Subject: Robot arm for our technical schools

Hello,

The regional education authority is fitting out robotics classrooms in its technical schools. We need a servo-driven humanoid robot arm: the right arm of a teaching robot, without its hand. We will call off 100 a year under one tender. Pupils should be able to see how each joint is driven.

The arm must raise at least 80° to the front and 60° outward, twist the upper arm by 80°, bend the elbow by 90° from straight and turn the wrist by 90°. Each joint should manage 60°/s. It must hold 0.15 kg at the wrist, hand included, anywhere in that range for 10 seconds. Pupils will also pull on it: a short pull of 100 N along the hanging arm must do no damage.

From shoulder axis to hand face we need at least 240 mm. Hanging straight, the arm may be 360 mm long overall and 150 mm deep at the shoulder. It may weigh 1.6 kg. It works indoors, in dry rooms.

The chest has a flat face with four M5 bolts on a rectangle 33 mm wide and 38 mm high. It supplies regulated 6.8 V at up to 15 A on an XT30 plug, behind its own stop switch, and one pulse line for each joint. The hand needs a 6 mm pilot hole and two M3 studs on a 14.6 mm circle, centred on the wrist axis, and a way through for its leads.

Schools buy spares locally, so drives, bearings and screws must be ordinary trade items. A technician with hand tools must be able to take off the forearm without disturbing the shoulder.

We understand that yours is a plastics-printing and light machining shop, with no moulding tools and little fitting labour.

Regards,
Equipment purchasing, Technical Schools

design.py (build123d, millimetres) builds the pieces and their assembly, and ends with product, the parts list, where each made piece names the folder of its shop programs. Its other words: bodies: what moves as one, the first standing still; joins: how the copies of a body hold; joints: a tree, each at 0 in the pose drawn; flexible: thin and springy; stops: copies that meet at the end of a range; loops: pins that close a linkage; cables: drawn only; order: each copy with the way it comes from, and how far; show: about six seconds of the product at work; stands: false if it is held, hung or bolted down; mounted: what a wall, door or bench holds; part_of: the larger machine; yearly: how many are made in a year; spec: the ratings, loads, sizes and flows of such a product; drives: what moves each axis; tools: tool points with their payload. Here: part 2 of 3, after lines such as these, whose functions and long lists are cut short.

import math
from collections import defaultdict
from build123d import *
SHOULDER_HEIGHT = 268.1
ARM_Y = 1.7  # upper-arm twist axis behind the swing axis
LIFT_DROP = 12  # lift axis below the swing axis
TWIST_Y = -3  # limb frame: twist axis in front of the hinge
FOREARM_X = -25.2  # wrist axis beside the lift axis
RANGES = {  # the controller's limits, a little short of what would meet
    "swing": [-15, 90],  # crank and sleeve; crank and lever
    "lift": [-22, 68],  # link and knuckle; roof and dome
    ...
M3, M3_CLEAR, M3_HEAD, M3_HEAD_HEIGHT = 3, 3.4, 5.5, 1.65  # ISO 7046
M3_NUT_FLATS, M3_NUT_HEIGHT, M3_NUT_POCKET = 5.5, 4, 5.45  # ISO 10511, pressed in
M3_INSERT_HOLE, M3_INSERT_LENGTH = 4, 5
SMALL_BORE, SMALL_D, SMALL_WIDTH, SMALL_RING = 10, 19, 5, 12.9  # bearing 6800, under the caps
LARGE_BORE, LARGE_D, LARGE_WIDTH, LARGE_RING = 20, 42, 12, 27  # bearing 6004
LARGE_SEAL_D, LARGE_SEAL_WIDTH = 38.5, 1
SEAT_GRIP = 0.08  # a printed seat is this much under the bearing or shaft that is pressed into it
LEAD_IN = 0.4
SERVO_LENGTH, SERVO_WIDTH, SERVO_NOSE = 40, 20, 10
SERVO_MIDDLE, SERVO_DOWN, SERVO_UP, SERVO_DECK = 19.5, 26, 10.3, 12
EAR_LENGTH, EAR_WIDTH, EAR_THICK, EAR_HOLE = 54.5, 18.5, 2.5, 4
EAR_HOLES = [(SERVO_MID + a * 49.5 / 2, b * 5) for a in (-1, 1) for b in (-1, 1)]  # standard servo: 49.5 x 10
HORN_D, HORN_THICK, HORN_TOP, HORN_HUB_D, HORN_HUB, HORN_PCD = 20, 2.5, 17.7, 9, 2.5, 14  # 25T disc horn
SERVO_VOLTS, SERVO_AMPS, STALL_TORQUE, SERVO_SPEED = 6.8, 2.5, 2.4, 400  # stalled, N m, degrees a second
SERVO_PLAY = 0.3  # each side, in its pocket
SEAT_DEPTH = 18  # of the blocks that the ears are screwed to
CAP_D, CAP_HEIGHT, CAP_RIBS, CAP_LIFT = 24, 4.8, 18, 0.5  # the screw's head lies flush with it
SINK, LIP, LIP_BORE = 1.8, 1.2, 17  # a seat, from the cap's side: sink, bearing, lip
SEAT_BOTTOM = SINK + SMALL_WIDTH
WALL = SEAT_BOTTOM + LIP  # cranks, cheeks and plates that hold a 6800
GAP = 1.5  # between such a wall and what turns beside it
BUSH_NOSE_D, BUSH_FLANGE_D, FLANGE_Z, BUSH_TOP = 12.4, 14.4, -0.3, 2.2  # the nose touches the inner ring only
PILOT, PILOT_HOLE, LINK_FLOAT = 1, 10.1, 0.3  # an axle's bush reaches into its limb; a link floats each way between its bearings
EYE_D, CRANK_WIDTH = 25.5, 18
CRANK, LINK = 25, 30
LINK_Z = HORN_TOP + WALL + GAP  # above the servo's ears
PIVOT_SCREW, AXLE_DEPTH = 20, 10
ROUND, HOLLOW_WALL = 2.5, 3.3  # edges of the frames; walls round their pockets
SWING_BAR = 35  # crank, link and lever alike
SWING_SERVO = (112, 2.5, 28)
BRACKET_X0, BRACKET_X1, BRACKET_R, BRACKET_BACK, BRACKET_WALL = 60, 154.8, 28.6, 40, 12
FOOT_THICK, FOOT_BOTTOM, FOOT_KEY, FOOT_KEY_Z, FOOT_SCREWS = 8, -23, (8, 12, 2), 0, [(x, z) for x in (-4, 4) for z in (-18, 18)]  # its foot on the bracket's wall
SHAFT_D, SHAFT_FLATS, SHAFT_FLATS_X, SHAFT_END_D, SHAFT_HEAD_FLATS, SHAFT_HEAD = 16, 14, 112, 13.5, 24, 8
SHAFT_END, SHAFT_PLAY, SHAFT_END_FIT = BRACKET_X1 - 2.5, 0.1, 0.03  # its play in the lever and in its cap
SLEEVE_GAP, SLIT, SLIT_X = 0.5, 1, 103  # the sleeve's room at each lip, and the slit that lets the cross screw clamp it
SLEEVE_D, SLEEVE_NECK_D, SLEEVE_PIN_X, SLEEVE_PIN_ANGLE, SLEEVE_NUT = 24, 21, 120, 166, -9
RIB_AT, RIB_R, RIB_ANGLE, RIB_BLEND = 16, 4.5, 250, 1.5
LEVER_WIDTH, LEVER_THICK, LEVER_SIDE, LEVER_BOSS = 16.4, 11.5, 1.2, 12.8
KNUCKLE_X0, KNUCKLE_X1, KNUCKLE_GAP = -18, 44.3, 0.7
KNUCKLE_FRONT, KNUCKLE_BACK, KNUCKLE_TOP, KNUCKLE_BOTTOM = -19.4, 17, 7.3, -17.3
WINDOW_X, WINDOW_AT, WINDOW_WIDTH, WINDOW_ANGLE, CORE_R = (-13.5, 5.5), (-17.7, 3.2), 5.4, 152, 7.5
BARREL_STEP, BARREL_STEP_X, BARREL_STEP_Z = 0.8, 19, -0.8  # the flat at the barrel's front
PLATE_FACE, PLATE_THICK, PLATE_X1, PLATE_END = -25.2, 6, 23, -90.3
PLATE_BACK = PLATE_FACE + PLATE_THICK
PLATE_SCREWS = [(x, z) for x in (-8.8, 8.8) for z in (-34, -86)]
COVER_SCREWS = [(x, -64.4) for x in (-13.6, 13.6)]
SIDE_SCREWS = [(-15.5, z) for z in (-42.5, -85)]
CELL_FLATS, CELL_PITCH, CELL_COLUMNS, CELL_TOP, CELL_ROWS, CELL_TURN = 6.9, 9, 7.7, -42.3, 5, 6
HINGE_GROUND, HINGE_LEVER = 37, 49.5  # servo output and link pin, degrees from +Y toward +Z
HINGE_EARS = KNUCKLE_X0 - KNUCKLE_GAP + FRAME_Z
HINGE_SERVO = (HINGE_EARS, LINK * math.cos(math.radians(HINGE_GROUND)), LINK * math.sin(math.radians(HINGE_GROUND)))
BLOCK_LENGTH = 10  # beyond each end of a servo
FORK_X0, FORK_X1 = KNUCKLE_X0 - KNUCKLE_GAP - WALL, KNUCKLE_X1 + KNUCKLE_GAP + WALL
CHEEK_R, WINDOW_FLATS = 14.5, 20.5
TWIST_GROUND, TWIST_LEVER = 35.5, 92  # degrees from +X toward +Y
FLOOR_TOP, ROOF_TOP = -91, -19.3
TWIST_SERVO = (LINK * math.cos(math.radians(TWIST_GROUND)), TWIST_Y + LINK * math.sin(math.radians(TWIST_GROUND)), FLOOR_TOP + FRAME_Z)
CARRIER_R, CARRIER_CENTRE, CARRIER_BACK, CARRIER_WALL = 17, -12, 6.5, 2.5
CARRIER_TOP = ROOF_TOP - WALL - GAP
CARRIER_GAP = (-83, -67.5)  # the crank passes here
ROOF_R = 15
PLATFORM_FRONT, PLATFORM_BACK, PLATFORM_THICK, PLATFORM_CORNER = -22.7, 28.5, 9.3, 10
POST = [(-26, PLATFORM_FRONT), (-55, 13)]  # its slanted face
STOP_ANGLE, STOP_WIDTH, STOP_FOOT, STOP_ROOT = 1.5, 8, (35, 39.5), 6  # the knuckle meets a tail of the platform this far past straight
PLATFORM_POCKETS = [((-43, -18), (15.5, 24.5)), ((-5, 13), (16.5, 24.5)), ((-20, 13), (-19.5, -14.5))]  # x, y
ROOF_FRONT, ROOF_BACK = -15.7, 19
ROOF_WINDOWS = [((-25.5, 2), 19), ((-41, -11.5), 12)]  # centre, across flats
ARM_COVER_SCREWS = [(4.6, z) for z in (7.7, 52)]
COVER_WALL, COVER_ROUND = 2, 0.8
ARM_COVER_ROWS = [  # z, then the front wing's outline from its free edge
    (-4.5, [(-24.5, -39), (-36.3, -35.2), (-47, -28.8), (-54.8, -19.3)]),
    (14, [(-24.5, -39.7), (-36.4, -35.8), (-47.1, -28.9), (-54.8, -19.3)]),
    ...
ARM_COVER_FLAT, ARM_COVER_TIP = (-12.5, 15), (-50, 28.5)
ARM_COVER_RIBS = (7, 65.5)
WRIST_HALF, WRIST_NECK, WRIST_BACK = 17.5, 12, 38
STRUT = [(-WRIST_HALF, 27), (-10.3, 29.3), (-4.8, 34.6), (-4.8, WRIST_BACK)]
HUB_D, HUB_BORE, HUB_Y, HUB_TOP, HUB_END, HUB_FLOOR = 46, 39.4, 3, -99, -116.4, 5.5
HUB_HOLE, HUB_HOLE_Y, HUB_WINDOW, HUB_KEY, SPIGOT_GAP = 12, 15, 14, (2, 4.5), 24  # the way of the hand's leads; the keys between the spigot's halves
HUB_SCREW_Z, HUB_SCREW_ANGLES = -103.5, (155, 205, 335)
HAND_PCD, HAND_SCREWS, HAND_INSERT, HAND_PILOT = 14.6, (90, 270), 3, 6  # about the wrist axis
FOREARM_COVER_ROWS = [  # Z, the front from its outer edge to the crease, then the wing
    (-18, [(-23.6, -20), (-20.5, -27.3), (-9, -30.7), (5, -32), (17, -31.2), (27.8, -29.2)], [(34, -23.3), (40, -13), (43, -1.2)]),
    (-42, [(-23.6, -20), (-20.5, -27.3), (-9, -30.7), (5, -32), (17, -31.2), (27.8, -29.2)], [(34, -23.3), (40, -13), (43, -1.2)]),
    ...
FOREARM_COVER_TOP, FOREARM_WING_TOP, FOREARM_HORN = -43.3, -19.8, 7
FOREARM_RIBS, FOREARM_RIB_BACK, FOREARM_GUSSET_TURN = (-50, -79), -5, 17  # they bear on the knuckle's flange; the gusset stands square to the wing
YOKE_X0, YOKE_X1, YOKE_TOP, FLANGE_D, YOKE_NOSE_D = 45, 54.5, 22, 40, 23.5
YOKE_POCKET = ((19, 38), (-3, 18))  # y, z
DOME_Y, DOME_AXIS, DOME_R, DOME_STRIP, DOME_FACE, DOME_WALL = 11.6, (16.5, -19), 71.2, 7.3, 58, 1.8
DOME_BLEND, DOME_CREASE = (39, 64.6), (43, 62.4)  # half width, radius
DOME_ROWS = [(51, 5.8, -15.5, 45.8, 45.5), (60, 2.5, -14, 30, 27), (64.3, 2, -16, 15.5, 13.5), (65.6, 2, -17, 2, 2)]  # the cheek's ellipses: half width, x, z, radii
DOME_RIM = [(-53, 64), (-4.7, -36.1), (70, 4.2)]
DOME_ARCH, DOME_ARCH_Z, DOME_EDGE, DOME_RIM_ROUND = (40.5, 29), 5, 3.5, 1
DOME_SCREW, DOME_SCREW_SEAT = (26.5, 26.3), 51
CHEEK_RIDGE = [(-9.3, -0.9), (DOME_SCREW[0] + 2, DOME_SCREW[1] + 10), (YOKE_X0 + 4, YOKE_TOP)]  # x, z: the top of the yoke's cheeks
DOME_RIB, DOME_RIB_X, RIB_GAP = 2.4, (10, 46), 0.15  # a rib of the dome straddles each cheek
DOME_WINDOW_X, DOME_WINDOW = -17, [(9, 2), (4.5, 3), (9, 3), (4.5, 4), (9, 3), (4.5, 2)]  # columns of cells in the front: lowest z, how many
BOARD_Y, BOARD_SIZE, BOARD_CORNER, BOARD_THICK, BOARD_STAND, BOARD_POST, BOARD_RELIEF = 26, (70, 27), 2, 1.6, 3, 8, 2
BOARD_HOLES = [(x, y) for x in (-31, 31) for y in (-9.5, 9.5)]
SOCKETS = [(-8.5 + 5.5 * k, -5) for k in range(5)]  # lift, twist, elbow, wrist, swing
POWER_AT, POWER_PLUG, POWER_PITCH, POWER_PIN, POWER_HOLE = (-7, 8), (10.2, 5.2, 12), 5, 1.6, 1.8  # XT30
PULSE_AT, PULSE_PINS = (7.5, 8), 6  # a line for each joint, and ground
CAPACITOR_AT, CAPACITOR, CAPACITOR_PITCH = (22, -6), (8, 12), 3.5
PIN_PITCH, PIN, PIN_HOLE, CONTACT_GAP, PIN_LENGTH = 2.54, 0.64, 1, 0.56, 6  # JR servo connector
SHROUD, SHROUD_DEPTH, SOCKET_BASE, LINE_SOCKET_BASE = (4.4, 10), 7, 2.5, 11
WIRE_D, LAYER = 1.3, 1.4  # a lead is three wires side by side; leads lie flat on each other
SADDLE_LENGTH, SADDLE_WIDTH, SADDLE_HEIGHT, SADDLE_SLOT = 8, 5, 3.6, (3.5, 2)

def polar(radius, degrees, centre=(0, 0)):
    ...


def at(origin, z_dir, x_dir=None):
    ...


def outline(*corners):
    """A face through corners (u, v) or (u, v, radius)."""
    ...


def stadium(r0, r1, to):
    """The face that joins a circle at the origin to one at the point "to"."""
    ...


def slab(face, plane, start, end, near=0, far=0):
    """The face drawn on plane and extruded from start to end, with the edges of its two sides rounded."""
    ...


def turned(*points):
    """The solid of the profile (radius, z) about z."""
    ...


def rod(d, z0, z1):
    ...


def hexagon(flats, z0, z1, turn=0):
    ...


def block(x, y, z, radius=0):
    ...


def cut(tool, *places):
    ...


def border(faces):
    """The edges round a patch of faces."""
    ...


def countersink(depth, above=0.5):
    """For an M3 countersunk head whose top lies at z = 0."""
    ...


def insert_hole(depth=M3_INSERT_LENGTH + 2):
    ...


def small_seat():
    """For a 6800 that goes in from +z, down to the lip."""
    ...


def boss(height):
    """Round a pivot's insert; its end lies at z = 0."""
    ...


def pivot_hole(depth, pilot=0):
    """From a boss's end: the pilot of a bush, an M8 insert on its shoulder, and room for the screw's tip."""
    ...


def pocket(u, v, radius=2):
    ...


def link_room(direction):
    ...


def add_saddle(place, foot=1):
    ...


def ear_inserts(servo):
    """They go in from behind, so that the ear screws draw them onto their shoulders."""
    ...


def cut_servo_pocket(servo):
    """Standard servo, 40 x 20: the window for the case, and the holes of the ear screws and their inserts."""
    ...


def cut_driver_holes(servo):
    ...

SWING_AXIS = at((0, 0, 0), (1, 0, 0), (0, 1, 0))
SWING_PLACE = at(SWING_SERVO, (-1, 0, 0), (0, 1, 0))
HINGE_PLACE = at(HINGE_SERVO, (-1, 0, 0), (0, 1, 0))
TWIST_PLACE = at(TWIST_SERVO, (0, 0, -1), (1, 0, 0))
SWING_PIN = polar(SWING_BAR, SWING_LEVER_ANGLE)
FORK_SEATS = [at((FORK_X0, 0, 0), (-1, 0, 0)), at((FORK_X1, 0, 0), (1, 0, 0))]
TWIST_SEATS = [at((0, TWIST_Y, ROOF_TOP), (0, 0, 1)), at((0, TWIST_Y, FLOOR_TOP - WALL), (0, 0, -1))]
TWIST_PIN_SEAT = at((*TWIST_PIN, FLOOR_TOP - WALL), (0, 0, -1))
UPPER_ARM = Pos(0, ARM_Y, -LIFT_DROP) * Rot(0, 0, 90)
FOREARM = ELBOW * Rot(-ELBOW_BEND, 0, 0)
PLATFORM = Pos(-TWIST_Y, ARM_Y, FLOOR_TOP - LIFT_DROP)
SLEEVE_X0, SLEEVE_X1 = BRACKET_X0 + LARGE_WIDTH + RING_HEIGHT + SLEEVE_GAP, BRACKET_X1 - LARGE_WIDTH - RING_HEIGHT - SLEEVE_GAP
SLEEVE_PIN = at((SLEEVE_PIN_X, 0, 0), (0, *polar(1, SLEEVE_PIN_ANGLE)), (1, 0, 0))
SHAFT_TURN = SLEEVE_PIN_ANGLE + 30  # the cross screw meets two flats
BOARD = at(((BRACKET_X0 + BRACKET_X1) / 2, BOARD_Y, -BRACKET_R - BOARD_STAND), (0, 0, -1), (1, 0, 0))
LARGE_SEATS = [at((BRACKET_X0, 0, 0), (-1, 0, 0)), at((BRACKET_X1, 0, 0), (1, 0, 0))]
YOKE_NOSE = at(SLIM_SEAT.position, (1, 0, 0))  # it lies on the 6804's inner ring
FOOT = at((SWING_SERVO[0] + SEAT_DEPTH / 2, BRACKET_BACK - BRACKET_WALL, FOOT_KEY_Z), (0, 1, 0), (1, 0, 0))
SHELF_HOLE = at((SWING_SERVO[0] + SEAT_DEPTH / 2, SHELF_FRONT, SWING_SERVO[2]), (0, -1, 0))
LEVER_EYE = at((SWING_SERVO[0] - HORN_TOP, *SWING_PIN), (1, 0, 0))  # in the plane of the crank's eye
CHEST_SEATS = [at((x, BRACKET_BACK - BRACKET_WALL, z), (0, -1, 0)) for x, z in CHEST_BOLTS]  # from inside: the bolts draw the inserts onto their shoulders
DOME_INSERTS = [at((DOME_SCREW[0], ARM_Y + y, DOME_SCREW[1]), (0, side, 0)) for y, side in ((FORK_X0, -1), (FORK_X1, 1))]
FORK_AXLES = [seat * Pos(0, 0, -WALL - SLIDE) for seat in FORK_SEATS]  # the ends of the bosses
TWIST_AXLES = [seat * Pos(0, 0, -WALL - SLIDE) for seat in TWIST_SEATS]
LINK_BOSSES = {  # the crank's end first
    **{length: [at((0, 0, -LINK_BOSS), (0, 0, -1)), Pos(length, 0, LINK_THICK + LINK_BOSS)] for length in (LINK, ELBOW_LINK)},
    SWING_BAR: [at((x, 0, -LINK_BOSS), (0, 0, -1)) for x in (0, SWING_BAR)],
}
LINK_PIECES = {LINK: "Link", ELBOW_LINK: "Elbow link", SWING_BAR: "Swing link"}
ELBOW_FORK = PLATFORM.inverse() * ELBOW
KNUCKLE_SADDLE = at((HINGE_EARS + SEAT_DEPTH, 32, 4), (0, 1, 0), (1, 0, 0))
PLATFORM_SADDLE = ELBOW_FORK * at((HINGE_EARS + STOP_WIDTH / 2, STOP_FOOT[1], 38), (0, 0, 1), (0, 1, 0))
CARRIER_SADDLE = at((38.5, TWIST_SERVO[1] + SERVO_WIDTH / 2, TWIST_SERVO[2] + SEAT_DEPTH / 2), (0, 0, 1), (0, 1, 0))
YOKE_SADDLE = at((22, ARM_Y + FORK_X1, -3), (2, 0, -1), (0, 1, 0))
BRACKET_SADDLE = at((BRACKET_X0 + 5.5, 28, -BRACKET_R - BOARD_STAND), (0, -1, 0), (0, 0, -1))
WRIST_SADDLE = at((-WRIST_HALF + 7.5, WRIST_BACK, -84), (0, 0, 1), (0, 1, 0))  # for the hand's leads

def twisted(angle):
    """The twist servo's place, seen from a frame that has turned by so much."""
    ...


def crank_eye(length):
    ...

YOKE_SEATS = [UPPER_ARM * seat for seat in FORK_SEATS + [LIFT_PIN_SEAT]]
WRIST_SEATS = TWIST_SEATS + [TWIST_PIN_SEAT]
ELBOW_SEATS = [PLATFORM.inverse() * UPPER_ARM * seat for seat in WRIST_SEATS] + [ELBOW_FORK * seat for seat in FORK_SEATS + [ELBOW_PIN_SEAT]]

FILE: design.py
def make_lever():
    """The swing lever with its ribbed sleeve, which slides in between the lips of the bracket's two bearings."""
    neck_end, x0 = SWING_SERVO[0] - SERVO_DECK + 1, LEVER_EYE.position.X - WALL
    rib, eye = polar(RIB_AT, RIB_ANGLE), (SWING_PIN[0], SWING_PIN[1] - LEVER_SIDE)
    knee = polar(RIB_AT - 1, RIB_ANGLE + 7)
    with BuildSketch() as arm:
        add(stadium(SLEEVE_NECK_D / 2 - 1, LEVER_WIDTH / 2, knee))
        with Locations(knee):
            add(stadium(LEVER_WIDTH / 2, LEVER_WIDTH / 2, (eye[0] - knee[0], eye[1] - knee[1])))
    with BuildPart() as lever:
        root = RIB_R + RIB_BLEND + 0.1
        add(slab(stadium(root, root, rib), Plane.YZ, x0 + 2, x0 + LEVER_THICK))
        add(slab(stadium(RIB_R, RIB_R, rib), Plane.YZ, x0 + LEVER_THICK, SLEEVE_X1 - 0.5))
        fillet(lever.faces().filter_by(Plane.YZ).sort_by(Axis.X)[1].inner_wires()[0].edges(), RIB_BLEND)
        add(slab(arm.sketch, Plane.YZ, x0, x0 + LEVER_THICK, 1, 1.5))
        add(SWING_AXIS * turned((0, SLEEVE_X0), (SLEEVE_NECK_D / 2, SLEEVE_X0), (SLEEVE_NECK_D / 2, neck_end), (SLEEVE_D / 2, neck_end + 2), (SLEEVE_D / 2, SLEEVE_X1), (0, SLEEVE_X1)))
        add(LEVER_EYE * turned((0, -WALL), (EYE_D / 2, -WALL, 0.6), (EYE_D / 2, LEVER_BOSS - WALL, 2), (0, LEVER_BOSS - WALL)))
        cut(small_seat(), LEVER_EYE)
        cut(rod(SMALL_D - SEAT_GRIP + 2 * LEAD_IN, 0, LEVER_BOSS), LEVER_EYE)
        bore = SHAFT_D / 2 + 0.3
        cut(turned((0, SLEEVE_X0), (bore + 0.7, SLEEVE_X0), (bore, SLEEVE_X0 + 0.7), (bore, SHAFT_FLATS_X + 0.5), (0, SHAFT_FLATS_X + 0.5 + bore)), SWING_AXIS)
        cut(hexagon(SHAFT_FLATS + SHAFT_PLAY, SHAFT_FLATS_X, SLEEVE_X1, SHAFT_TURN), SWING_AXIS)
        # the cross screw draws the slit shut, so that the sleeve grips the shaft's flats
        cut(block((SLIT_X - SLEEVE_PIN_X, SLEEVE_X1 - SLEEVE_PIN_X), (0, SLEEVE_D), (-SLIT / 2, SLIT / 2)), SLEEVE_PIN)
        cut(countersink(SLEEVE_D, 2), SLEEVE_PIN * Pos(0, 0, SLEEVE_D / 2 - 0.5))
        cut(hexagon(M3_NUT_POCKET, -SLEEVE_D, SLEEVE_NUT), SLEEVE_PIN)
    return lever.part


# ---- Shoulder
def make_yoke():
    """The fork of the lift joint, on the end of the swing shaft; under the dome"""
    y0, y1, nose = ARM_Y + FORK_X0, ARM_Y + FORK_X1, YOKE_NOSE.position.X
    front = Plane((0, 0, 0), (1, 0, 0), (0, -1, 0))
    low, (high, peak, corner) = polar(CHEEK_R, -62, (0, -LIFT_DROP)), CHEEK_RIDGE
    with BuildSketch() as cheek:
        add(outline(low, (corner[0], 0), corner, (*peak, 7), high))
        with Locations((0, -LIFT_DROP)):
            Circle(CHEEK_R)
    with BuildPart() as yoke:
        for y in (y0, y1 - WALL):
            add(slab(cheek.sketch, front, -y - WALL, -y, 2, 2))
        with BuildPart(mode=Mode.PRIVATE) as base:
            plate = outline((y0, 2), (-12, -20, 8), (14, -20, 8), (y1, 2), (y1, YOKE_TOP), (30, YOKE_TOP, 2), (30, 33, 3), (7, 33, 3), (3, YOKE_TOP, 2), (y0, YOKE_TOP))
            add(slab(plate, Plane.YZ, YOKE_X0, YOKE_X1, 0, 2))
            add(slab(outline((YOKE_X0 - 1, y0 + 0.5), (YOKE_X1 + 1, y0 + 0.5), (YOKE_X1 + 1, y1 - 9), (YOKE_X0 + 2, y1 - 0.5), (YOKE_X0 - 1, y1 - 0.5)), Plane.XY, -40, 40), mode=Mode.INTERSECT)
        add(base.part)
        add(SWING_AXIS * turned((0, YOKE_X0 + 1), (FLANGE_D / 2 - 1, YOKE_X0 + 1), (FLANGE_D / 2 - 1, BRACKET_X0 - 2, 1.5),
                                (YOKE_NOSE_D / 2 + 3, BRACKET_X0 - 2), (YOKE_NOSE_D / 2 + 3, nose - 3), (YOKE_NOSE_D / 2, nose), (0, nose)))
        for y, inward in ((y0 + WALL, 1), (y1 - WALL, -1)):
            add(slab(outline((YOKE_X0 + 1, y - inward), (YOKE_X0 - 6, y - inward), (YOKE_X0 + 1, y + 6 * inward)), Plane.XY, 3, YOKE_TOP))
        # the shaft is pressed in warm, by its journal and its head
        r, floor = (LARGE_BORE - SEAT_GRIP) / 2, YOKE_X0 + SHAFT_HEAD
        cut(turned((0, floor), (r + LEAD_IN, floor), (r, floor + LEAD_IN), (r, nose), (0, nose)), SWING_AXIS)
        cut(hexagon(SHAFT_HEAD_FLATS - SEAT_GRIP, YOKE_X0, floor, SHAFT_TURN), SWING_AXIS)
        with BuildSketch(Plane(SWING_AXIS).offset(YOKE_X0)):
            RegularPolygon(SHAFT_HEAD_FLATS / 2 + LEAD_IN, 6, major_radius=False, rotation=SHAFT_TURN)
        extrude(amount=2 * LEAD_IN, taper=45, mode=Mode.SUBTRACT)
        cut(slab(pocket(*YOKE_POCKET), Plane.YZ, YOKE_X0, YOKE_X1 - HOLLOW_WALL))
        cut(small_seat(), *YOKE_SEATS)
        cut_driver_holes(UPPER_ARM * Rot(RANGES["lift"][0], 0, 0) * HINGE_PLACE)
        cut(slab(stadium(6.5, 7.5, (14, 1)), front, -y1, WALL - y1), Pos(16, 0, 10))  # a window in the rear cheek
        cut(insert_hole(WALL + 1), *DOME_INSERTS)
        add_saddle(YOKE_SADDLE)
    return yoke.part


def dome_body(wall):
    """A barrel about y with a bulging cheek on each side, wall under the outside."""
    blend = (DOME_BLEND[1] - 0.85 * wall, DOME_BLEND[0] - 0.55 * wall)
    crease = (DOME_CREASE[1] - 0.7 * wall, DOME_CREASE[0] - 0.72 * wall)
    with BuildPart(mode=Mode.PRIVATE) as body:
        with BuildSketch(Plane((DOME_AXIS[0], 0, DOME_AXIS[1]), (-1, 0, 0), (0, 0, -1))):
            with BuildLine():
                Polyline(crease, (0, crease[1]), (0, 0), (DOME_R - wall, 0), (DOME_R - wall, DOME_STRIP))
                crown = TangentArc((DOME_R - wall, DOME_STRIP), blend, tangent=(0, 1))
                TangentArc(blend, crease, tangent=crown % 1)
            make_face()
        revolve(axis=Axis((DOME_AXIS[0], 0, DOME_AXIS[1]), (0, 1, 0)))
        with BuildSketch(Plane((DOME_AXIS[0], crease[1], DOME_AXIS[1]), (1, 0, 0), (0, 1, 0))):
            Circle(crease[0])
        for k, (w, x, z, across, up) in enumerate(DOME_ROWS):
            lean = math.radians(62 + 9 * k)
            with BuildSketch(Plane((x, w - wall * math.sin(lean), z), (1, 0, 0), (0, 1, 0))):
                add(scale(Circle(1, mode=Mode.PRIVATE), (across - wall * math.cos(lean), up - wall * math.cos(lean), 1), mode=Mode.PRIVATE))
        loft()
        mirror(about=Plane.XZ)
        split(bisect_by=Plane.YZ.offset(DOME_FACE - wall), keep=Keep.BOTTOM)
    return body.part


def make_dome():
    """y = 0 is its middle."""
    with BuildPart() as dome:
        add(dome_body(0))
        left, low, right = DOME_RIM
        add(slab(outline((left[0], left[1]), (*low, 17), right, (right[0], left[1])), Plane.XZ, -80, 80), mode=Mode.INTERSECT)
        face = dome.faces().filter_by(Plane.YZ).sort_by(Axis.X)[-1]
        fillet(face.edges().sort_by(Axis.Z)[1:], DOME_EDGE)
        rim = [f for f in dome.faces() if abs(f.normal_at().Y) < 0.01 and f.normal_at().Z < -0.1]
        fillet([e for e in border(rim) if e.center().X < DOME_FACE - DOME_EDGE], DOME_RIM_ROUND)
        cut(dome_body(DOME_WALL))
        with BuildSketch(Plane.YZ.offset(DOME_FACE - DOME_WALL - 0.5)):
            with Locations((0, DOME_ARCH_Z)):
                Ellipse(*DOME_ARCH)
                Rectangle(2 * DOME_ARCH[0], 20, align=(Align.CENTER, Align.MAX))
        extrude(amount=5, mode=Mode.SUBTRACT)
        for way, cheek in ((-1, DOME_Y - ARM_Y - FORK_X0), (1, ARM_Y + FORK_X1 - DOME_Y + 0.15)):
            screw = at((DOME_SCREW[0], 0, DOME_SCREW[1]), (0, way, 0))
            add(screw * rod(10, cheek, DOME_SCREW_SEAT + 2.5) & dome_body(DOME_WALL / 2))
            cut(countersink(DOME_SCREW_SEAT - cheek, 8), screw * Pos(0, 0, DOME_SCREW_SEAT - 1))
            cut(turned((0, 0), (3.5, 0), (3.5, 1), (5.5, 9), (0, 9)), screw * Pos(0, 0, DOME_SCREW_SEAT - 1))
        # the two screws share one axis; these ribs keep the dome from turning about it
        ridge = [(x, z + RIB_GAP) for x, z in CHEEK_RIDGE]
        rib = outline(*ridge, (ridge[-1][0], DOME_R), (ridge[0][0], DOME_R)) & outline(*[(DOME_RIB_X[a], b * DOME_R) for a, b in ((0, 0), (1, 0), (1, 1), (0, 1))])
        for y in (FORK_X0 + WALL / 2, FORK_X1 - WALL / 2):
            add(Pos(0, ARM_Y + y - DOME_Y) * slab(rib, Plane.XZ, -DOME_RIB / 2, DOME_RIB / 2) & dome_body(DOME_WALL / 2))
        # a honeycomb window before the lift's crank and link, too fine for a finger
        cells = [at((DOME_WINDOW_X + CELL_COLUMNS * column, 0, low + CELL_PITCH * row), (0, -1, 0), (1, 0, 0)) for column, (low, rows) in enumerate(DOME_WINDOW) for row in range(rows)]
        cut(hexagon(CELL_FLATS, 36, 80), *cells)
    return dome.part


# ---- Limb
def make_knuckle():
    """The head of a limb: the barrel that turns in a fork, the hinge servo's seat, and the honeycomb plate."""
    _, servo_y, servo_z = HINGE_SERVO
    near = servo_y + SERVO_NOSE - SERVO_LENGTH - BLOCK_LENGTH - 1
    far, top = servo_y + SERVO_NOSE + BLOCK_LENGTH - 1, servo_z + SERVO_WIDTH / 2
    with BuildSketch() as barrel:
        add(outline((KNUCKLE_FRONT, KNUCKLE_BOTTOM), (KNUCKLE_BACK, KNUCKLE_BOTTOM, 14), (KNUCKLE_BACK, KNUCKLE_TOP, 10), (KNUCKLE_FRONT, KNUCKLE_TOP, 9.5)))
    with BuildSketch() as plate:
        with BuildLine():
            Polyline((KNUCKLE_FRONT + 1, -2), (KNUCKLE_FRONT + 3, -2), (KNUCKLE_FRONT + 3, KNUCKLE_BOTTOM + 1.5), (PLATE_BACK, KNUCKLE_BOTTOM + 1.5),
                     (PLATE_BACK, PLATE_END), (PLATE_FACE, PLATE_END), (PLATE_FACE, KNUCKLE_BOTTOM - 0.7))
            TangentArc((PLATE_FACE, KNUCKLE_BOTTOM - 0.7), (KNUCKLE_FRONT + 1, -2), tangent=(0, 1))
        make_face()
    with BuildPart() as knuckle:
        with BuildSketch(Plane.YZ.offset(KNUCKLE_X0)):
            add(plate.sketch)
        extrude(amount=PLATE_X1 - KNUCKLE_X0)
        fillet([e for e in knuckle.edges().filter_by(Plane.YZ) if e.center().Y < PLATE_BACK - 3.1], 1.2)
        with BuildPart(mode=Mode.PRIVATE) as head:
            add(slab(barrel.sketch, Plane.YZ, KNUCKLE_X0, KNUCKLE_X1, 1.2, 1.2))
            # a flat at the front, and a slot with a rounded rim that shows the core
            cut(block((BARREL_STEP_X, KNUCKLE_X1), (PLATE_FACE, KNUCKLE_FRONT + BARREL_STEP), (KNUCKLE_BOTTOM, BARREL_STEP_Z)))
            mouth = at((sum(WINDOW_X) / 2, *WINDOW_AT), (0, *polar(1, WINDOW_ANGLE)), (1, 0, 0))
            with BuildSketch(Plane(mouth).offset(2)):
                RectangleRounded(WINDOW_X[1] - WINDOW_X[0], WINDOW_WIDTH, 1.5)
            extrude(amount=-17, mode=Mode.SUBTRACT)
            fillet([e for e in head.edges(Select.LAST) if (mouth.inverse() * e).bounding_box().min.Z > -3], 0.9)
        add(head.part)
        # the flange beside the carrier
        add(slab(outline((PLATE_BACK - 1, -30), (PLATE_BACK, -30), (-11.5, -40, 5), (-11.5, PLATE_END, 2), (PLATE_BACK - 1, PLATE_END)), Plane.YZ, CARRIER_R + 0.2, PLATE_X1))
        # the servo's seat
        add(slab(outline((near, 2), (10, -3), (far, 2, 5), (far, top, 4.5), (near, top, 2)), Plane.YZ, HINGE_EARS, HINGE_EARS + SEAT_DEPTH, 1, 1.2))
        cut_servo_pocket(HINGE_PLACE)
        # a window behind the core, and a hollow before it from end to end
        cut(block(WINDOW_X, (5, KNUCKLE_BACK + 1), (-10, -3.5)))
        cut(slab(pocket((-16, -9), (-13.5, -2), 1.5), Plane.YZ, KNUCKLE_X0, KNUCKLE_X1))
        # the barrel is hollow underneath and along its axis
        cut(slab(pocket((KNUCKLE_X0 + HOLLOW_WALL, KNUCKLE_X1 - HOLLOW_WALL), (-6, 9)), Plane.XY, KNUCKLE_BOTTOM, -CORE_R - 0.5))
        add(Rot(0, 90, 0) * rod(2 * CORE_R, KNUCKLE_X0, KNUCKLE_X1))
        add([axle * boss(KNUCKLE_GAP) for axle in FORK_AXLES])
        cut(pivot_hole((KNUCKLE_X1 - KNUCKLE_X0) / 2 + 1, PILOT), *FORK_AXLES)
        # room for the twist joint's upper cap
        cut(slab(stadium(CAP_D / 2 + 0.8, CAP_D / 2 + 0.8, (0, 30)), Plane.XY, KNUCKLE_BOTTOM - 1, ROOF_TOP + CAP_HEIGHT + 1.5), Pos(0, TWIST_Y))
        face = lambda x, z: at((x, PLATE_FACE, z), (0, -1, 0), (1, 0, 0))
        cells = [face(column * CELL_COLUMNS, CELL_TOP - CELL_PITCH * (row + (column == 0) / 2)) for column in (-1, 0, 1) for row in range(CELL_ROWS)]
        cut(hexagon(CELL_FLATS, -PLATE_THICK, 0, -CELL_TURN), *cells)
        cut(countersink(PLATE_THICK), *[face(*p) for p in PLATE_SCREWS])
        r = M3_CLEAR / 2
        cut(turned((0, 0), (r + LEAD_IN, 0), (r, -LEAD_IN), (r, -PLATE_THICK), (0, -PLATE_THICK)), *[face(*p) for p in COVER_SCREWS])
        cut(countersink(PLATE_X1 - CARRIER_R), *[at((PLATE_X1, y, z), (1, 0, 0)) for y, z in SIDE_SCREWS])
        add_saddle(KNUCKLE_SADDLE)
    return knuckle.part


def make_carrier():
    """The post behind the honeycomb plate: both twist pivots and the twist servo's seat."""
    servo_x, servo_y, ears = TWIST_SERVO
    x0, x1 = servo_x + SERVO_NOSE - SERVO_LENGTH - BLOCK_LENGTH - 0.5, servo_x + SERVO_NOSE + BLOCK_LENGTH + 0.5
    y0, y1 = servo_y - SERVO_WIDTH / 2, servo_y + SERVO_WIDTH / 2
    with BuildSketch() as post:
        with BuildLine():
            Polyline((-CARRIER_R, CARRIER_CENTRE), (-CARRIER_R, PLATE_BACK), (CARRIER_R, PLATE_BACK), (CARRIER_R, CARRIER_CENTRE))
            ThreePointArc((CARRIER_R, CARRIER_CENTRE), (0, CARRIER_CENTRE + CARRIER_R), (-CARRIER_R, CARRIER_CENTRE))
        make_face()
    with BuildPart() as carrier:
        with BuildSketch(Plane.XY.offset(PLATE_END)):
            add(post.sketch)
        extrude(amount=CARRIER_TOP - PLATE_END)
        fillet([e for e in carrier.edges().filter_by(Plane.XY) if e.center().Y > PLATE_BACK + 1], 2)
        cut(slab(outline((PLATE_BACK + CARRIER_BACK, CARRIER_GAP[0], 2), (20, CARRIER_GAP[0]), (20, CARRIER_GAP[1]), (PLATE_BACK + CARRIER_BACK, CARRIER_GAP[1], 2)), Plane.YZ, -20, 20))
        fillet([e for e in carrier.edges().filter_by(GeomType.CIRCLE) if abs(e.center().Z - CARRIER_GAP[0]) < 0.01], 1.8)
        # the servo's seat
        add(slab(outline((x0 + 0.5, -8), (x0, y0 - 1, 3), (x0, y1, 3), (x1, y1, 3), (x1, y0 - 4, 5), (CARRIER_R + 3, y0 - 5.5, 5), (CARRIER_R - 4, -8)), Plane.XY, ears, ears + SEAT_DEPTH, 1, 2))
        cut_servo_pocket(TWIST_PLACE)
        cut(block((x0 + 2.5, x1 - 2.5), (y0 - SERVO_PLAY, y1), (ears - SERVO_DECK, ears)))
        add([axle * boss(GAP + 2) for axle in TWIST_AXLES])
        cut(pivot_hole(AXLE_DEPTH + 2, PILOT), *TWIST_AXLES)
        # the post is hollow above the gap
        with BuildSketch(Plane.XY.offset(CARRIER_GAP[1])):
            with Locations((0, CARRIER_CENTRE)):
                Circle(CARRIER_R - CARRIER_WALL)
            with Locations((0, PLATE_BACK + CARRIER_BACK + CARRIER_WALL)):
                Rectangle(2 * CARRIER_R, 2 * CARRIER_R, align=(Align.CENTER, Align.MAX), mode=Mode.SUBTRACT)
        extrude(amount=CARRIER_TOP - AXLE_DEPTH - CARRIER_GAP[1], mode=Mode.SUBTRACT)
        cut(insert_hole(CARRIER_BACK + 1), *[at((x, PLATE_BACK, z), (0, -1, 0)) for x, z in PLATE_SCREWS + COVER_SCREWS])
        cut(insert_hole(M3_INSERT_LENGTH + 0.5), *[at((CARRIER_R, y, z), (1, 0, 0)) for y, z in SIDE_SCREWS])
        # room for the link at the end of the twist
        pin = polar(CRANK, TWIST_LEVER + RANGES["twist"][1], (0, TWIST_Y))
        cut(slab(link_room(TWIST_GROUND), Plane.XY, PLATE_END, CARRIER_GAP[0] + 0.5), Pos(*pin))
        add_saddle(CARRIER_SADDLE)
    return carrier.part


# ---- Elbow
def make_elbow_frame():
    """Platform, post and roof turn round the upper arm's carrier; the elbow's fork hangs under the platform."""
    fork, limb = ELBOW_FORK, PLATFORM.inverse() * UPPER_ARM
    x0, x1, roof = fork.position.X + FORK_X0, fork.position.X + FORK_X1, ROOF_TOP - FLOOR_TOP
    under, front, back = -PLATFORM_THICK - fork.position.Z, PLATFORM_FRONT - fork.position.Y, PLATFORM_BACK - fork.position.Y
    pin, cover_screws = polar(CRANK, HINGE_LEVER), [at((x0, y, z), (-1, 0, 0)) for y, z in ARM_COVER_SCREWS]
    corner = [(x0, ARM_COVER_FLAT[0], 6), (x0 + 8.5, PLATFORM_FRONT, 6)]
    plan = lambda rear: outline(*corner, (x1, PLATFORM_FRONT, PLATFORM_CORNER), (x1, rear, 3.2), (x0, rear, 3.2))
    window = lambda flats, turn: outline(*[(*polar(flats / math.sqrt(3), turn + 60 * k), 1) for k in range(6)])
    cheek = outline((front - 12, under + 6), (-8, 21, 9), (-19.5, -1, CHEEK_R), (2.5, -22, CHEEK_R), (40, 22.3, 13), (back - 3.6, under + 6))
    with BuildSketch() as inner_cheek:
        add(cheek)
        with Locations((pin[0] - 1.5, pin[1] + 0.7)):
            add(window(WINDOW_FLATS, 25), mode=Mode.SUBTRACT)
    with BuildSketch() as top:
        add(outline((x0, ROOF_BACK, 4), *corner, (POST[0][0] + 1.5, POST[0][1], 3), (POST[0][0] + 1.5, ROOF_FRONT, 1), (-12, ROOF_FRONT, 20),
                    (ROOF_R - 0.3, 1.7 - ROOF_R, ROOF_R - 1), (ROOF_R - 0.3, ROOF_R - 2, ROOF_R - 1), (-16, ROOF_BACK, 20)))
        for centre, flats in ROOF_WINDOWS:
            with Locations(centre):
                add(window(flats, 15), mode=Mode.SUBTRACT)
    with BuildPart() as frame:
        for x, face in ((FORK_X0, cheek), (FORK_X1 - WALL, inner_cheek.sketch)):
            add(fork * slab(face, Plane.YZ, x, x + WALL, ROUND, ROUND))
        add(slab(plan(60), Plane.XY, -80, 0), mode=Mode.INTERSECT)
        add(slab(plan(PLATFORM_BACK), Plane.XY, -PLATFORM_THICK, 0, 1.5, 3))
        add(slab(outline(*corner, (POST[0][0] + 1.5, POST[0][1], 1), (x0, POST[1][1] + 1, 1)), Plane.XY, -4, roof - WALL))
        add(slab(top.sketch, Plane.XY, roof - WALL, roof, 0, 1.8))
        # the stop: a tail whose foot the knuckle's rear servo block meets, before crank and link come into line
        seat, deck = HINGE_SERVO[2] + SERVO_WIDTH / 2, under + PLATFORM_THICK
        foot = [polar(math.hypot(y, seat), math.degrees(math.atan2(seat, y)) + STOP_ANGLE) for y in STOP_FOOT]
        x, end = HINGE_EARS, STOP_FOOT[1]
        tail = slab(outline((back - 4, under), (foot[0][0] - 7, under), *foot, (end, foot[1][1] + 1), (end, deck), (back - 4, deck)), Plane.YZ, x - STOP_ROOT, x + STOP_WIDTH + STOP_ROOT)
        add(fork * (tail & slab(outline((x - STOP_ROOT, back - 4), (x + STOP_WIDTH + STOP_ROOT, back - 4), (x + STOP_WIDTH, back + 8), (x + STOP_WIDTH, end), (x, end), (x, back + 8)), Plane.XY, 0, deck)))
        # the post is hollow behind the cover, and the platform has pockets underneath
        inside = PLATFORM_FRONT + HOLLOW_WALL
        with BuildPart(mode=Mode.PRIVATE) as hollow:
            add(slab(outline((x0, -8), (x0 + 2, -8), (x0 + 11, inside, 2), (POST[0][0] - 5.5, inside, 1.5), (x0, POST[1][1] - 4.3)), Plane.XY, 1, roof - WALL - 1))
            cut(rod(10, -14, 0), *cover_screws)
        cut(hollow.part)
        for x, y in PLATFORM_POCKETS:
            cut(slab(pocket(x, y), Plane.XY, -PLATFORM_THICK, -HOLLOW_WALL))
        cut(small_seat(), *ELBOW_SEATS)
        cut_driver_holes(limb * twisted(RANGES["twist"][1]))
        cut(rod(CAP_D + 1.5, 0, 3), limb * TWIST_SEATS[1], limb * TWIST_PIN_SEAT)
        cut(block((x1 - 6, x1 + 1), (-8, 4), (-2, 1)))
        cut(insert_hole(12), *cover_screws)
        add_saddle(PLATFORM_SADDLE)
    return frame.part


def inset(points, wall):
    """The same curve, wall to the left of it."""
    chords = [(Vector(b) - Vector(a)).normalized() for a, b in zip(points, points[1:])]
    tangents = [3 * chords[0] - chords[1], *[a + b for a, b in zip(chords, chords[1:])], 3 * chords[-1] - chords[-2]]
    return [(x - wall * t.Y / t.length, y + wall * t.X / t.length) for (x, y), t in zip(points, tangents)]


def make_arm_cover():
    """In the elbow frame's coordinates: a flat strip on the post, with a wing to the front and one to the back."""
    inner = FOREARM_X + FORK_X0 + TWIST_Y
    outer, (y0, y1) = inner - COVER_WALL, ARM_COVER_FLAT
    with BuildPart() as cover:
        for z, wing in ARM_COVER_ROWS:
            with BuildSketch(Plane.XY.offset(z)):
                with BuildLine():
                    lining = inset(wing + [(outer, y0)], -COVER_WALL)[:-1]
                    tip = (ARM_COVER_TIP[0] + 1.6, ARM_COVER_TIP[1] - 1.5)
                    for x, points, end in ((outer, wing, ARM_COVER_TIP), (inner, lining, tip)):
                        Spline(*points, (x, y0), tangents=[(points[1][0] - points[0][0], points[1][1] - points[0][1]), (0, 1)])
                        Line((x, y0), (x, y1))
                        TangentArc((x, y1), end, tangent=(0, 1))
                    Line(wing[0], lining[0])
                    Line(ARM_COVER_TIP, tip)
                make_face()
        loft()
        # the top and bottom edges slope to the front; the rear wing stops above the crank
        add(slab(outline((-50, 68.8), (y0, 70.3), (32, 70.3), (32, 42), (y1 + 0.5, 26), (y1 + 0.5, -3.7), (y0 - 5, -3.7), (-50, 7.5)), Plane.YZ, -70, 0), mode=Mode.INTERSECT)
        skin = [f for f in cover.faces() if f.normal_at().X < -0.5]
        fillet([e for e in border(skin) if e.center().Z > ARM_COVER_RIBS[1] or e.center().X > POST[0][0]], COVER_ROUND)
        for z in ARM_COVER_RIBS:
            wing = inset(ARM_COVER_ROWS[0 if z < 30 else -1][1], -COVER_WALL / 2)
            add(slab(outline((-28.5, PLATFORM_FRONT - 0.2), (-28.5, wing[0][1] + (wing[1][1] - wing[0][1]) / 3), wing[1], wing[2], (wing[2][0] - 3, PLATFORM_FRONT - 0.2)), Plane.XY, z, z + COVER_WALL, 0, 0.6))
        cut(countersink(COVER_WALL + 1), *[at((outer, y, z), (-1, 0, 0)) for y, z in ARM_COVER_SCREWS])
    return cover.part


# ---- Forearm and wrist
FOREARM_SCREW_SEATS = [at((x, y, z), (0, -1, 0)) for (x, z), y in zip(COVER_SCREWS, (PLATE_FACE - 3, PLATE_FACE - 5))]

def forearm_shell(outer, inner=None):
    """The cover's loft between two depths under its skin; with one depth, all that lies inside it."""
    with BuildPart(mode=Mode.PRIVATE) as shell:
        for z, front, wing in FOREARM_COVER_ROWS:
            curves = [inset(front + wing, depth) for depth in (outer, inner) if depth is not None]
            with BuildSketch(Plane.XY.offset(z)):
                with BuildLine():
                    for points in curves:
                        Spline(*points[:len(front)])
                        Spline(*points[len(front) - 1:])
                    for a, b in [(0, 0), (-1, -1)] if inner else [(0, -1)]:
                        Line(curves[0][a], curves[-1][b])
                make_face()
        loft()
    return shell.part


def make_forearm_cover():
    """A shield before the honeycomb plate, with a wing on the inner side and a short horn on the outer."""
    low, flange, side, back = FOREARM_COVER_TOP, PLATE_X1 + RIB_GAP, KNUCKLE_X0 - RIB_GAP, FOREARM_RIB_BACK
    over_wing = slab(outline((-40, low), (-26, low, 5), (-16.5, FOREARM_WING_TOP, 2), (5, FOREARM_WING_TOP), (5, 0), (-40, 0)), Plane.YZ, 0, 60)
    over_horn = slab(outline((-40, low), (-25.5, low, 4), (-22, low + FOREARM_HORN, 1.5), (0, low + FOREARM_HORN), (0, 0), (-40, 0)), Plane.YZ, -40, 0)
    # two ribs and a gusset carry a grip on the wing to the knuckle's flange, and a pad behind the horn bears on the plate's edge
    with BuildPart() as inside:
        for z in FOREARM_RIBS:
            add(slab(outline((flange, PLATE_FACE - 8), (50, PLATE_FACE - 8), (50, back), (flange + 7, back), (flange, back - 7)), Plane.XY, z, z + COVER_WALL))
        gusset = outline((0, FOREARM_RIBS[1]), (20, FOREARM_RIBS[1]), (20, FOREARM_WING_TOP - 3), (8, FOREARM_WING_TOP - 3), (0, FOREARM_RIBS[0] + COVER_WALL))
        add(Pos(flange + 8, back - 1) * Rot(0, 0, -FOREARM_GUSSET_TURN) * slab(gusset, Plane.XZ, 0, COVER_WALL))
        add(slab(outline((side - 6, low - 14), (side, low - 8), (side, low - 3), (side - 4, low + FOREARM_HORN + 3), (side - 6, low + FOREARM_HORN + 3)), Plane.XZ, -PLATE_BACK + 1.5, -PLATE_FACE + 8))
        add([seat * rod(10, seat.position.Y - PLATE_FACE, 4) for seat in FOREARM_SCREW_SEATS])
        add(forearm_shell(COVER_WALL / 2), mode=Mode.INTERSECT)
        cut(over_horn)
    with BuildPart() as cover:
        add(forearm_shell(0, COVER_WALL))
        cut(over_wing)
        cut(over_horn)
        skin = [f for f in cover.faces() if f.normal_at().Y < -0.3 and f.center().Z < low - 5]
        fillet([e for e in border(skin) if e.center().Z > low - 1], COVER_ROUND)
        add(inside.part)
        for seat in FOREARM_SCREW_SEATS:
            cut(countersink(PLATE_FACE - seat.position.Y + 1), seat * Pos(0, 0, -0.08))
            cut(turned((0, 0), (3.2, 0), (6, 4), (0, 4)), seat)
    return cover.part


HUB_SCREWS = [at((*polar(HUB_D / 2 - 0.3, a, (0, HUB_Y)), HUB_SCREW_Z), (*polar(1, a), 0)) for a in HUB_SCREW_ANGLES]
HAND_STUDS = [Pos(*polar(HAND_PCD / 2, a, (0, TWIST_Y)), HUB_END + HUB_FLOOR) for a in HAND_SCREWS]
HAND_INSERTS = [stud * at((0, 0, -HUB_FLOOR), (0, 0, -1)) for stud in HAND_STUDS]


def make_wrist_frame():
    """Two plates and a strut, which turn round the forearm's carrier."""
    with BuildSketch() as sketch:
        with Locations((0, TWIST_Y)):
            add(stadium(ROOF_R, WRIST_HALF, (0, WRIST_NECK)))
        add(outline((-WRIST_HALF, WRIST_BACK, 3), (-WRIST_HALF, TWIST_Y + WRIST_NECK), (WRIST_HALF, TWIST_Y + WRIST_NECK), (WRIST_HALF, WRIST_BACK, 8)))
    plate = sketch.sketch
    under = FLOOR_TOP - WALL
    with BuildPart() as frame:
        add(slab(plate, Plane.XY, under, FLOOR_TOP, 0, 2))
        add(slab(plate, Plane.XY, ROOF_TOP - WALL, ROOF_TOP, 0, 2))
        add(slab(outline(*STRUT, (-WRIST_HALF, WRIST_BACK, 3)), Plane.XY, under + 1, ROOF_TOP - 3))
        # the spigot that the hub slips over
        add(Pos(0, HUB_Y) * turned((0, under), (HUB_BORE / 2 - 0.15, under), (HUB_BORE / 2 - 0.15, under - 9), (HUB_BORE / 2 - 1, under - 10), (0, under - 10)))
        seats = TWIST_SEATS[1], TWIST_PIN_SEAT
        cut(rod(CAP_D + 1, 0, 11), *seats)
        cut(block((-SPIGOT_GAP / 2, SPIGOT_GAP / 2), (-25, 30), (under - 11, under)))
        cut(small_seat(), *WRIST_SEATS)
        cut_driver_holes(twisted(RANGES["wrist"][1]))
        cut(insert_hole(8), *[screw * Pos(0, 0, (HUB_BORE - HUB_D) / 2 + 0.3) for screw in HUB_SCREWS])
        cut(hexagon(14, ROOF_TOP - WALL - 1, ROOF_TOP + 1), Pos(0, 23))  # a window like those of the elbow frame's roof
        add_saddle(WRIST_SADDLE)
    return frame.part


def make_hub():
    """The cup that takes the hand. It stands behind the wrist axis, to take in both caps; the hand's pilot and studs are centred on that axis."""
    floor = HUB_END + HUB_FLOOR
    with BuildPart() as hub:
        add(Pos(0, HUB_Y) * turned((0, HUB_END), (HUB_D / 2 - 0.6, HUB_END), (HUB_D / 2, HUB_END + 0.6), (HUB_D / 2, HUB_TOP, 1), (HUB_BORE / 2 + 0.6, HUB_TOP), (HUB_BORE / 2, HUB_TOP - 0.6),
                                   (HUB_BORE / 2, floor), (0, floor)))
        for side in (-1, 1):
            x, (width, height) = SPIGOT_GAP / 2 - RIB_GAP, HUB_KEY
            key = outline(*[(side * u, v) for u, v in ((x - width, floor), (x, floor), (x, floor + height - 0.6), (x - 0.6, floor + height), (x - width, floor + height))])
            add(Pos(0, HUB_Y) * slab(key, Plane.XZ, -HUB_BORE / 2 + 2, HUB_BORE / 2 - 2))
        cut(rod(CAP_D + 1.5, -1, CAP_HEIGHT + 1), TWIST_SEATS[1], TWIST_PIN_SEAT)
        cut(turned((0, HUB_END), (HAND_PILOT / 2 + LEAD_IN, HUB_END), (HAND_PILOT / 2, HUB_END + LEAD_IN), (HAND_PILOT / 2, floor), (0, floor)), Pos(0, TWIST_Y))
        # the hand's leads come up through the floor and leave at the back, under the link's cap
        cut(rod(HUB_HOLE, HUB_END, floor), Pos(0, HUB_HOLE_Y))
        cut(block((-HUB_WINDOW / 2, HUB_WINDOW / 2), (HUB_HOLE_Y, HUB_Y + HUB_D), (floor, HUB_TOP)))
        cut(countersink(8, 2), *HUB_SCREWS)
        cut(countersink(HUB_FLOOR), *HAND_STUDS)
        cut(insert_hole(HAND_INSERT), *HAND_INSERTS)
    return hub.part


def make_board():
    """The lead board"""
    with BuildPart() as board:
        with BuildSketch():
            RectangleRounded(*BOARD_SIZE, BOARD_CORNER)
            with Locations(*BOARD_HOLES):
                Circle(1.6, mode=Mode.SUBTRACT)
            with Locations(*SOCKETS), GridLocations(0, PIN_PITCH, 1, 3):
                Circle(PIN_HOLE / 2, mode=Mode.SUBTRACT)
            with Locations(PULSE_AT), GridLocations(PIN_PITCH, 0, PULSE_PINS, 1):
                Circle(PIN_HOLE / 2, mode=Mode.SUBTRACT)
            with Locations(CAPACITOR_AT), GridLocations(CAPACITOR_PITCH, 0, 2, 1):
                Circle(PIN_HOLE / 2, mode=Mode.SUBTRACT)
            with Locations(POWER_AT), GridLocations(POWER_PITCH, 0, 2, 1):
                Circle(POWER_HOLE / 2, mode=Mode.SUBTRACT)
        extrude(amount=BOARD_THICK)
    return board.part


# ---- Where each copy goes, what it moves with, and the order of assembly
WORLD = Pos(0, 0, SHOULDER_HEIGHT)
PLACES, BODIES, JOINS = defaultdict(list), defaultdict(list), []
JOINTS, LOOPS, DRIVES = [], [], []
TIES = {  # body, saddle, tie
    "Knuckle-2": ("forearm", FOREARM * KNUCKLE_SADDLE, "Tie for 1"),
    "Elbow frame-1": ("elbow frame", PLATFORM * PLATFORM_SADDLE, "Tie for 2"),
    "Carrier-1": ("upper arm", UPPER_ARM * CARRIER_SADDLE, "Tie for sockets"),
    "Yoke-1": ("shoulder", YOKE_SADDLE, "Tie for 4"),
    "Bracket-1": ("base", BRACKET_SADDLE, "Tie for 4"),
}
BUNDLES = {**{f"Tie for {leads}": (leads * LAYER, SADDLE_WIDTH) for leads in (1, 2, 4)}, "Tie for sockets": (2 * SHROUD[0], SHROUD[1])}  # height, width
LINE_SOCKETS = [UPPER_ARM * CARRIER_SADDLE * Pos(SADDLE_HEIGHT + (k + 0.5) * SHROUD[0], 0, LINE_SOCKET_BASE - 1) * Rot(180, 0, 0) for k in range(2)]  # wrist, elbow
BOARD_SOCKETS = [BOARD * Pos(x, y, BOARD_THICK) * Rot(0, 0, 180) for x, y in SOCKETS]  # the pulse pins to the back


def spot(place, *point):
    return [round(v, 3) for v in (WORLD * place * Pos(*point or (0, 0, 0))).position]


def way(place, *direction):
    return [round(v, 5) for v in (place * Pos(*direction or (0, 0, 1))).position - place.position]


def put(piece, body, place):
    PLACES[piece].append(WORLD * place)
    BODIES[body].append(copy := f"{piece}-{len(PLACES[piece])}")
    return copy


def step(copies, direction=None, travel=30):
    copies = [copies] if isinstance(copies, str) else copies
    return {"put": copies, "from": direction, "travel": travel} if direction else {"put": copies}


def group(name, steps, direction, travel):
    return [{"group": name, "steps": steps}, step("@" + name, direction, travel)]


def group_in(name, steps, *path):
    """A group that comes in by several straight moves, listed from its place outward."""
    return [{"group": name, "steps": steps}, {"put": ["@" + name], "path": list(path)}]


def fit(piece, body, place, travel=30):
    """One copy that goes in against its own z."""
    return step(put(piece, body, place), way(place), travel)


def inserts(housing, body, places, piece="Insert M3"):
    """Their knurls are melted into the print; "press" is the nearest join"""
    steps = [fit(piece, body, place, 14) for place in places]
    JOINS.extend([s["put"][0], housing, "press"] for s in steps)
    return steps


def small_bearing(seat, housing, housing_body, turning_body):
    """Pressed in on the bench, while its wall can still be backed."""
    place = seat * Pos(0, 0, -SEAT_BOTTOM)
    rings = [put("Bearing 6800 outer ring", housing_body, place), put("Bearing 6800 inner ring", turning_body, place)]
    JOINS.append([rings[0], housing, "press"])
    return step(rings, way(seat), 15)


def pivot(seat, body, piece, capped=True):
    """A bush with its cap slides through the bearing, and its screw follows. Both come out by hand.

    A joint's two bushes face each other without end play; the fork springs by what its print is off, 0.2 mm at under 20 N.
    """
    pin = put(piece, body, seat)
    steps = [step(pin, way(seat), 15)]
    if capped:
        cap = fit("Cap", body, seat, 5)
        JOINS.append([cap["put"][0], pin, "press"])
        steps = group("capped " + pin, [step(pin), cap], way(seat), 15)
    return steps + [fit(f"Screw M8x{PIVOT_SCREW}", body, seat * Pos(0, 0, CAP_HEIGHT), PIVOT_SCREW + 2)]


def joint(name, on, moves, place):
    JOINTS.append({"name": name, "type": "hinge", "on": on, "moves": moves, "at": spot(place), "axis": way(place)} | ({"range": RANGES[name]} if name in RANGES else {}))


def servo_drive(name, seat, servo, body, axis, pin, pin_body, crank_length=CRANK, link_length=LINK, gain=(1, 1)):
    """The steps that fit a servo to its seat, and its horn, crank and link to the servo. axis: the joint; pin: the link's far end."""
    crank_body, link_body = name + " crank", name + " link"
    pin_at, axis_at = [(servo.inverse() * p).position for p in (pin, axis)]
    reach = math.hypot(pin_at.X, pin_at.Y)
    spread = math.degrees(math.acos((reach**2 + crank_length**2 - link_length**2) / (2 * reach * crank_length)))
    toward = math.degrees(math.atan2(pin_at.Y, pin_at.X))
    angle = min((toward + spread, toward - spread), key=lambda a: math.dist(polar(crank_length, a), (pin_at.X - axis_at.X, pin_at.Y - axis_at.Y)))
    end = polar(crank_length, angle)
    output = servo * Rot(0, 0, angle)
    eye = output * Pos(0, 0, HORN_TOP) * crank_eye(crank_length)
    link_place = servo * Pos(*end, LINK_Z) * Rot(0, 0, math.degrees(math.atan2(pin_at.Y - end[1], pin_at.X - end[0])))
    case = [put(piece, body, servo) for piece in ("Servo top", "Servo middle", "Servo bottom")]
    shaft = put("Servo output", crank_body, output)
    crank_copy = put("Crank" if crank_length == CRANK else "Swing crank", crank_body, output * Pos(0, 0, HORN_TOP))
    link_copy = put(LINK_PIECES[link_length], link_body, link_place)
    link_inserts = inserts(link_copy, link_body, [link_place * end for end in LINK_BOSSES[link_length]], "Insert M8")
    linkage = [
        step(crank_copy),
        small_bearing(eye, crank_copy, crank_body, link_body),
        step(put("Horn", crank_body, output), way(eye), 10),
        step([put("Screw M3x12", crank_body, output * Pos(0, 0, HORN_TOP + WALL) * p) for p in PolarLocations(HORN_PCD / 2, 4, 45).locations], way(servo), 14),
        *group(link_body, [step(link_copy), *link_inserts], way(servo), 10),
        *pivot(eye, link_body, "Link bush"),
    ]
    joint(crank_body, body, crank_body, output * Pos(0, 0, HORN_TOP))
    joint(link_body, crank_body, link_body, eye * Pos(0, 0, -SINK - SMALL_WIDTH / 2))
    LOOPS.append({"between": [link_body, pin_body], "at": spot(pin, 0, 0, -SINK - SMALL_WIDTH / 2), "axis": way(pin)})
    # Rated is half of stall. The swing's linkage gives 0.8 at -15, 1 at 37 and 1.3 at 90 degrees, and is listed as 1:1
    DRIVES.append({"joint": name, "by": [case[0], shaft], "rated": round(gain[0] * STALL_TORQUE / 2, 2), "peak": round(gain[0] * STALL_TORQUE, 2), "speed": round(SERVO_SPEED / gain[1])})
    return [
        *inserts(seat, body, ear_inserts(servo)),
        step(case + [shaft], way(servo, 0, -1, 0), 30),
        step([put("Pan screw M3x20", body, servo * Pos(x, y, EAR_THICK)) for x, y in EAR_HOLES], way(servo), 22),
        *group(name + " linkage", linkage, way(servo), 50),
        fit("Pan screw M3x6", crank_body, output * Pos(0, 0, HORN_TOP), 20),
    ]


def swing_unit():
    """The bracket with its bearings, servo and lever, and the yoke on the shaft."""
    bracket = put("Bracket", "base", Pos())
    lever = put("Lever", "shoulder", Pos())
    joint("swing", "base", "shoulder", at(((BRACKET_X0 + BRACKET_X1) / 2, 0, 0), (-1, 0, 0)))
    steps = [step(bracket)]
    steps += inserts(bracket, "base", CHEST_SEATS, "Insert M5")
    steps += inserts(bracket, "base", [BOARD * Pos(x, y) for x, y in BOARD_HOLES])
    for seat, size in zip(LARGE_SEATS, (6804, 6004)):
        low = seat * Pos(0, 0, -LARGE_WIDTH)
        unit = [put(f"Bearing {size} outer ring", "base", low), put(f"Bearing {size} inner ring", "shoulder", low)]
        unit += [put("Bearing 6004 seal", "base", low * Pos(0, 0, z)) for z in (0.3, LARGE_WIDTH - LARGE_SEAL_WIDTH - 0.3) if size == 6004]
        JOINS.append([unit[0], bracket, "press"])
        steps.append(step(unit, way(seat), 15))
    shelf = put("Swing seat", "base", Pos())
    drive = [step(shelf), *inserts(shelf, "base", [FOOT * Pos(x, y) for x, y in FOOT_SCREWS] + [SHELF_HOLE * Pos(0, 0, -1.5)])]
    drive += servo_drive("swing", shelf, SWING_PLACE, "base", SWING_AXIS, LEVER_EYE, "shoulder", SWING_BAR, SWING_BAR)
    steps += group_in("swing drive", drive, [0, -3, 0], [0, 0, 80])
    steps.append(step([put("Screw M3x16", "base", FOOT * Pos(x, y, BRACKET_WALL)) for x, y in FOOT_SCREWS], way(FOOT), 20))
    nut = put("Nut M3", "shoulder", SLEEVE_PIN * Pos(0, 0, SLEEVE_NUT) * Rot(180, 0, 0))
    steps += group("lever", [step(lever), small_bearing(LEVER_EYE, lever, "shoulder", "swing link"), step(nut, way(SLEEVE_PIN, 0, 0, -1), 8)], [0, 0, -1], 60)
    yoke = put("Yoke", "shoulder", Pos())
    shaft = put("Shaft", "shoulder", SWING_AXIS * Rot(0, 0, SHAFT_TURN))
    JOINS.extend([[nut, lever, "press"], [shaft, yoke, "press"], [lever, shaft, "clamp"]])
    bearings = [small_bearing(seat, yoke, "shoulder", body) for seat, body in zip(YOKE_SEATS, ("upper arm", "upper arm", "lift link"))]
    steps += group("yoke", [step(yoke), *inserts(yoke, "shoulder", DOME_INSERTS), *bearings, step(shaft, [-1, 0, 0], 120)], [-1, 0, 0], 100)
    steps += pivot(LARGE_SEATS[1] * Pos(0, 0, -FLANGE_Z), "shoulder", "Shaft cap")
    return steps + [fit("Screw M3x25", "shoulder", SLEEVE_PIN * Pos(0, 0, SLEEVE_D / 2 - 0.5), 27)] + pivot(LEVER_EYE, "swing link", "Link bush", False)


def hinge_unit(name, limb, body, pin, fork_body, comes_from, link_length, gain):
    """A knuckle with its servo slides into a fork, and two bushes pin it there."""
    knuckle = put("Knuckle", body, limb)
    steps = [step(knuckle), *inserts(knuckle, body, [limb * axle * Pos(0, 0, -PILOT) for axle in FORK_AXLES], "Insert M8")]
    steps += servo_drive(name, knuckle, limb * HINGE_PLACE, body, limb, pin, fork_body, CRANK, link_length, gain)
    steps = group(name + " knuckle", steps, comes_from, 90)
    for seat in FORK_SEATS:
        steps += pivot(limb * seat, body, "Axle bush")
    return steps + pivot(pin, name + " link", "Link bush")


def twist_unit(name, limb, body, frame, frame_body, frame_steps, covered):
    """A carrier with its servo, set into the frame that turns on it, and screwed behind the honeycomb plate."""
    carrier = put("Carrier", body, limb)
    pin = limb * TWIST_PIN_SEAT
    steps = [step(carrier), *inserts(carrier, body, [limb * axle * Pos(0, 0, -PILOT) for axle in TWIST_AXLES], "Insert M8")]
    steps += inserts(carrier, body, [limb * at((x, PLATE_BACK, z), (0, -1, 0)) for x, z in PLATE_SCREWS + COVER_SCREWS * covered])
    steps += inserts(carrier, body, [limb * at((CARRIER_R, y, z), (1, 0, 0)) for y, z in SIDE_SCREWS])
    steps += servo_drive(name, carrier, limb * TWIST_PLACE, body, limb * Pos(0, TWIST_Y), pin, frame_body)
    bearings = [small_bearing(limb * seat, frame, frame_body, turning) for seat, turning in zip(WRIST_SEATS, (body, body, name + " link"))]
    steps += group(name + " frame", [step(frame), *frame_steps, *bearings], way(limb, 0, 1, 0), 80)
    for seat in TWIST_SEATS:
        steps += pivot(limb * seat, body, "Axle bush")
    steps += pivot(pin, name + " link", "Link bush")
    screws = [limb * at((x, PLATE_FACE, z), (0, -1, 0), (1, 0, 0)) for x, z in PLATE_SCREWS] + [limb * at((PLATE_X1, y, z), (1, 0, 0)) for y, z in SIDE_SCREWS]
    return group(name + " unit", steps, way(limb, 0, 1, 0), 70) + [fit("Screw M3x10", body, place, 12) for place in screws]
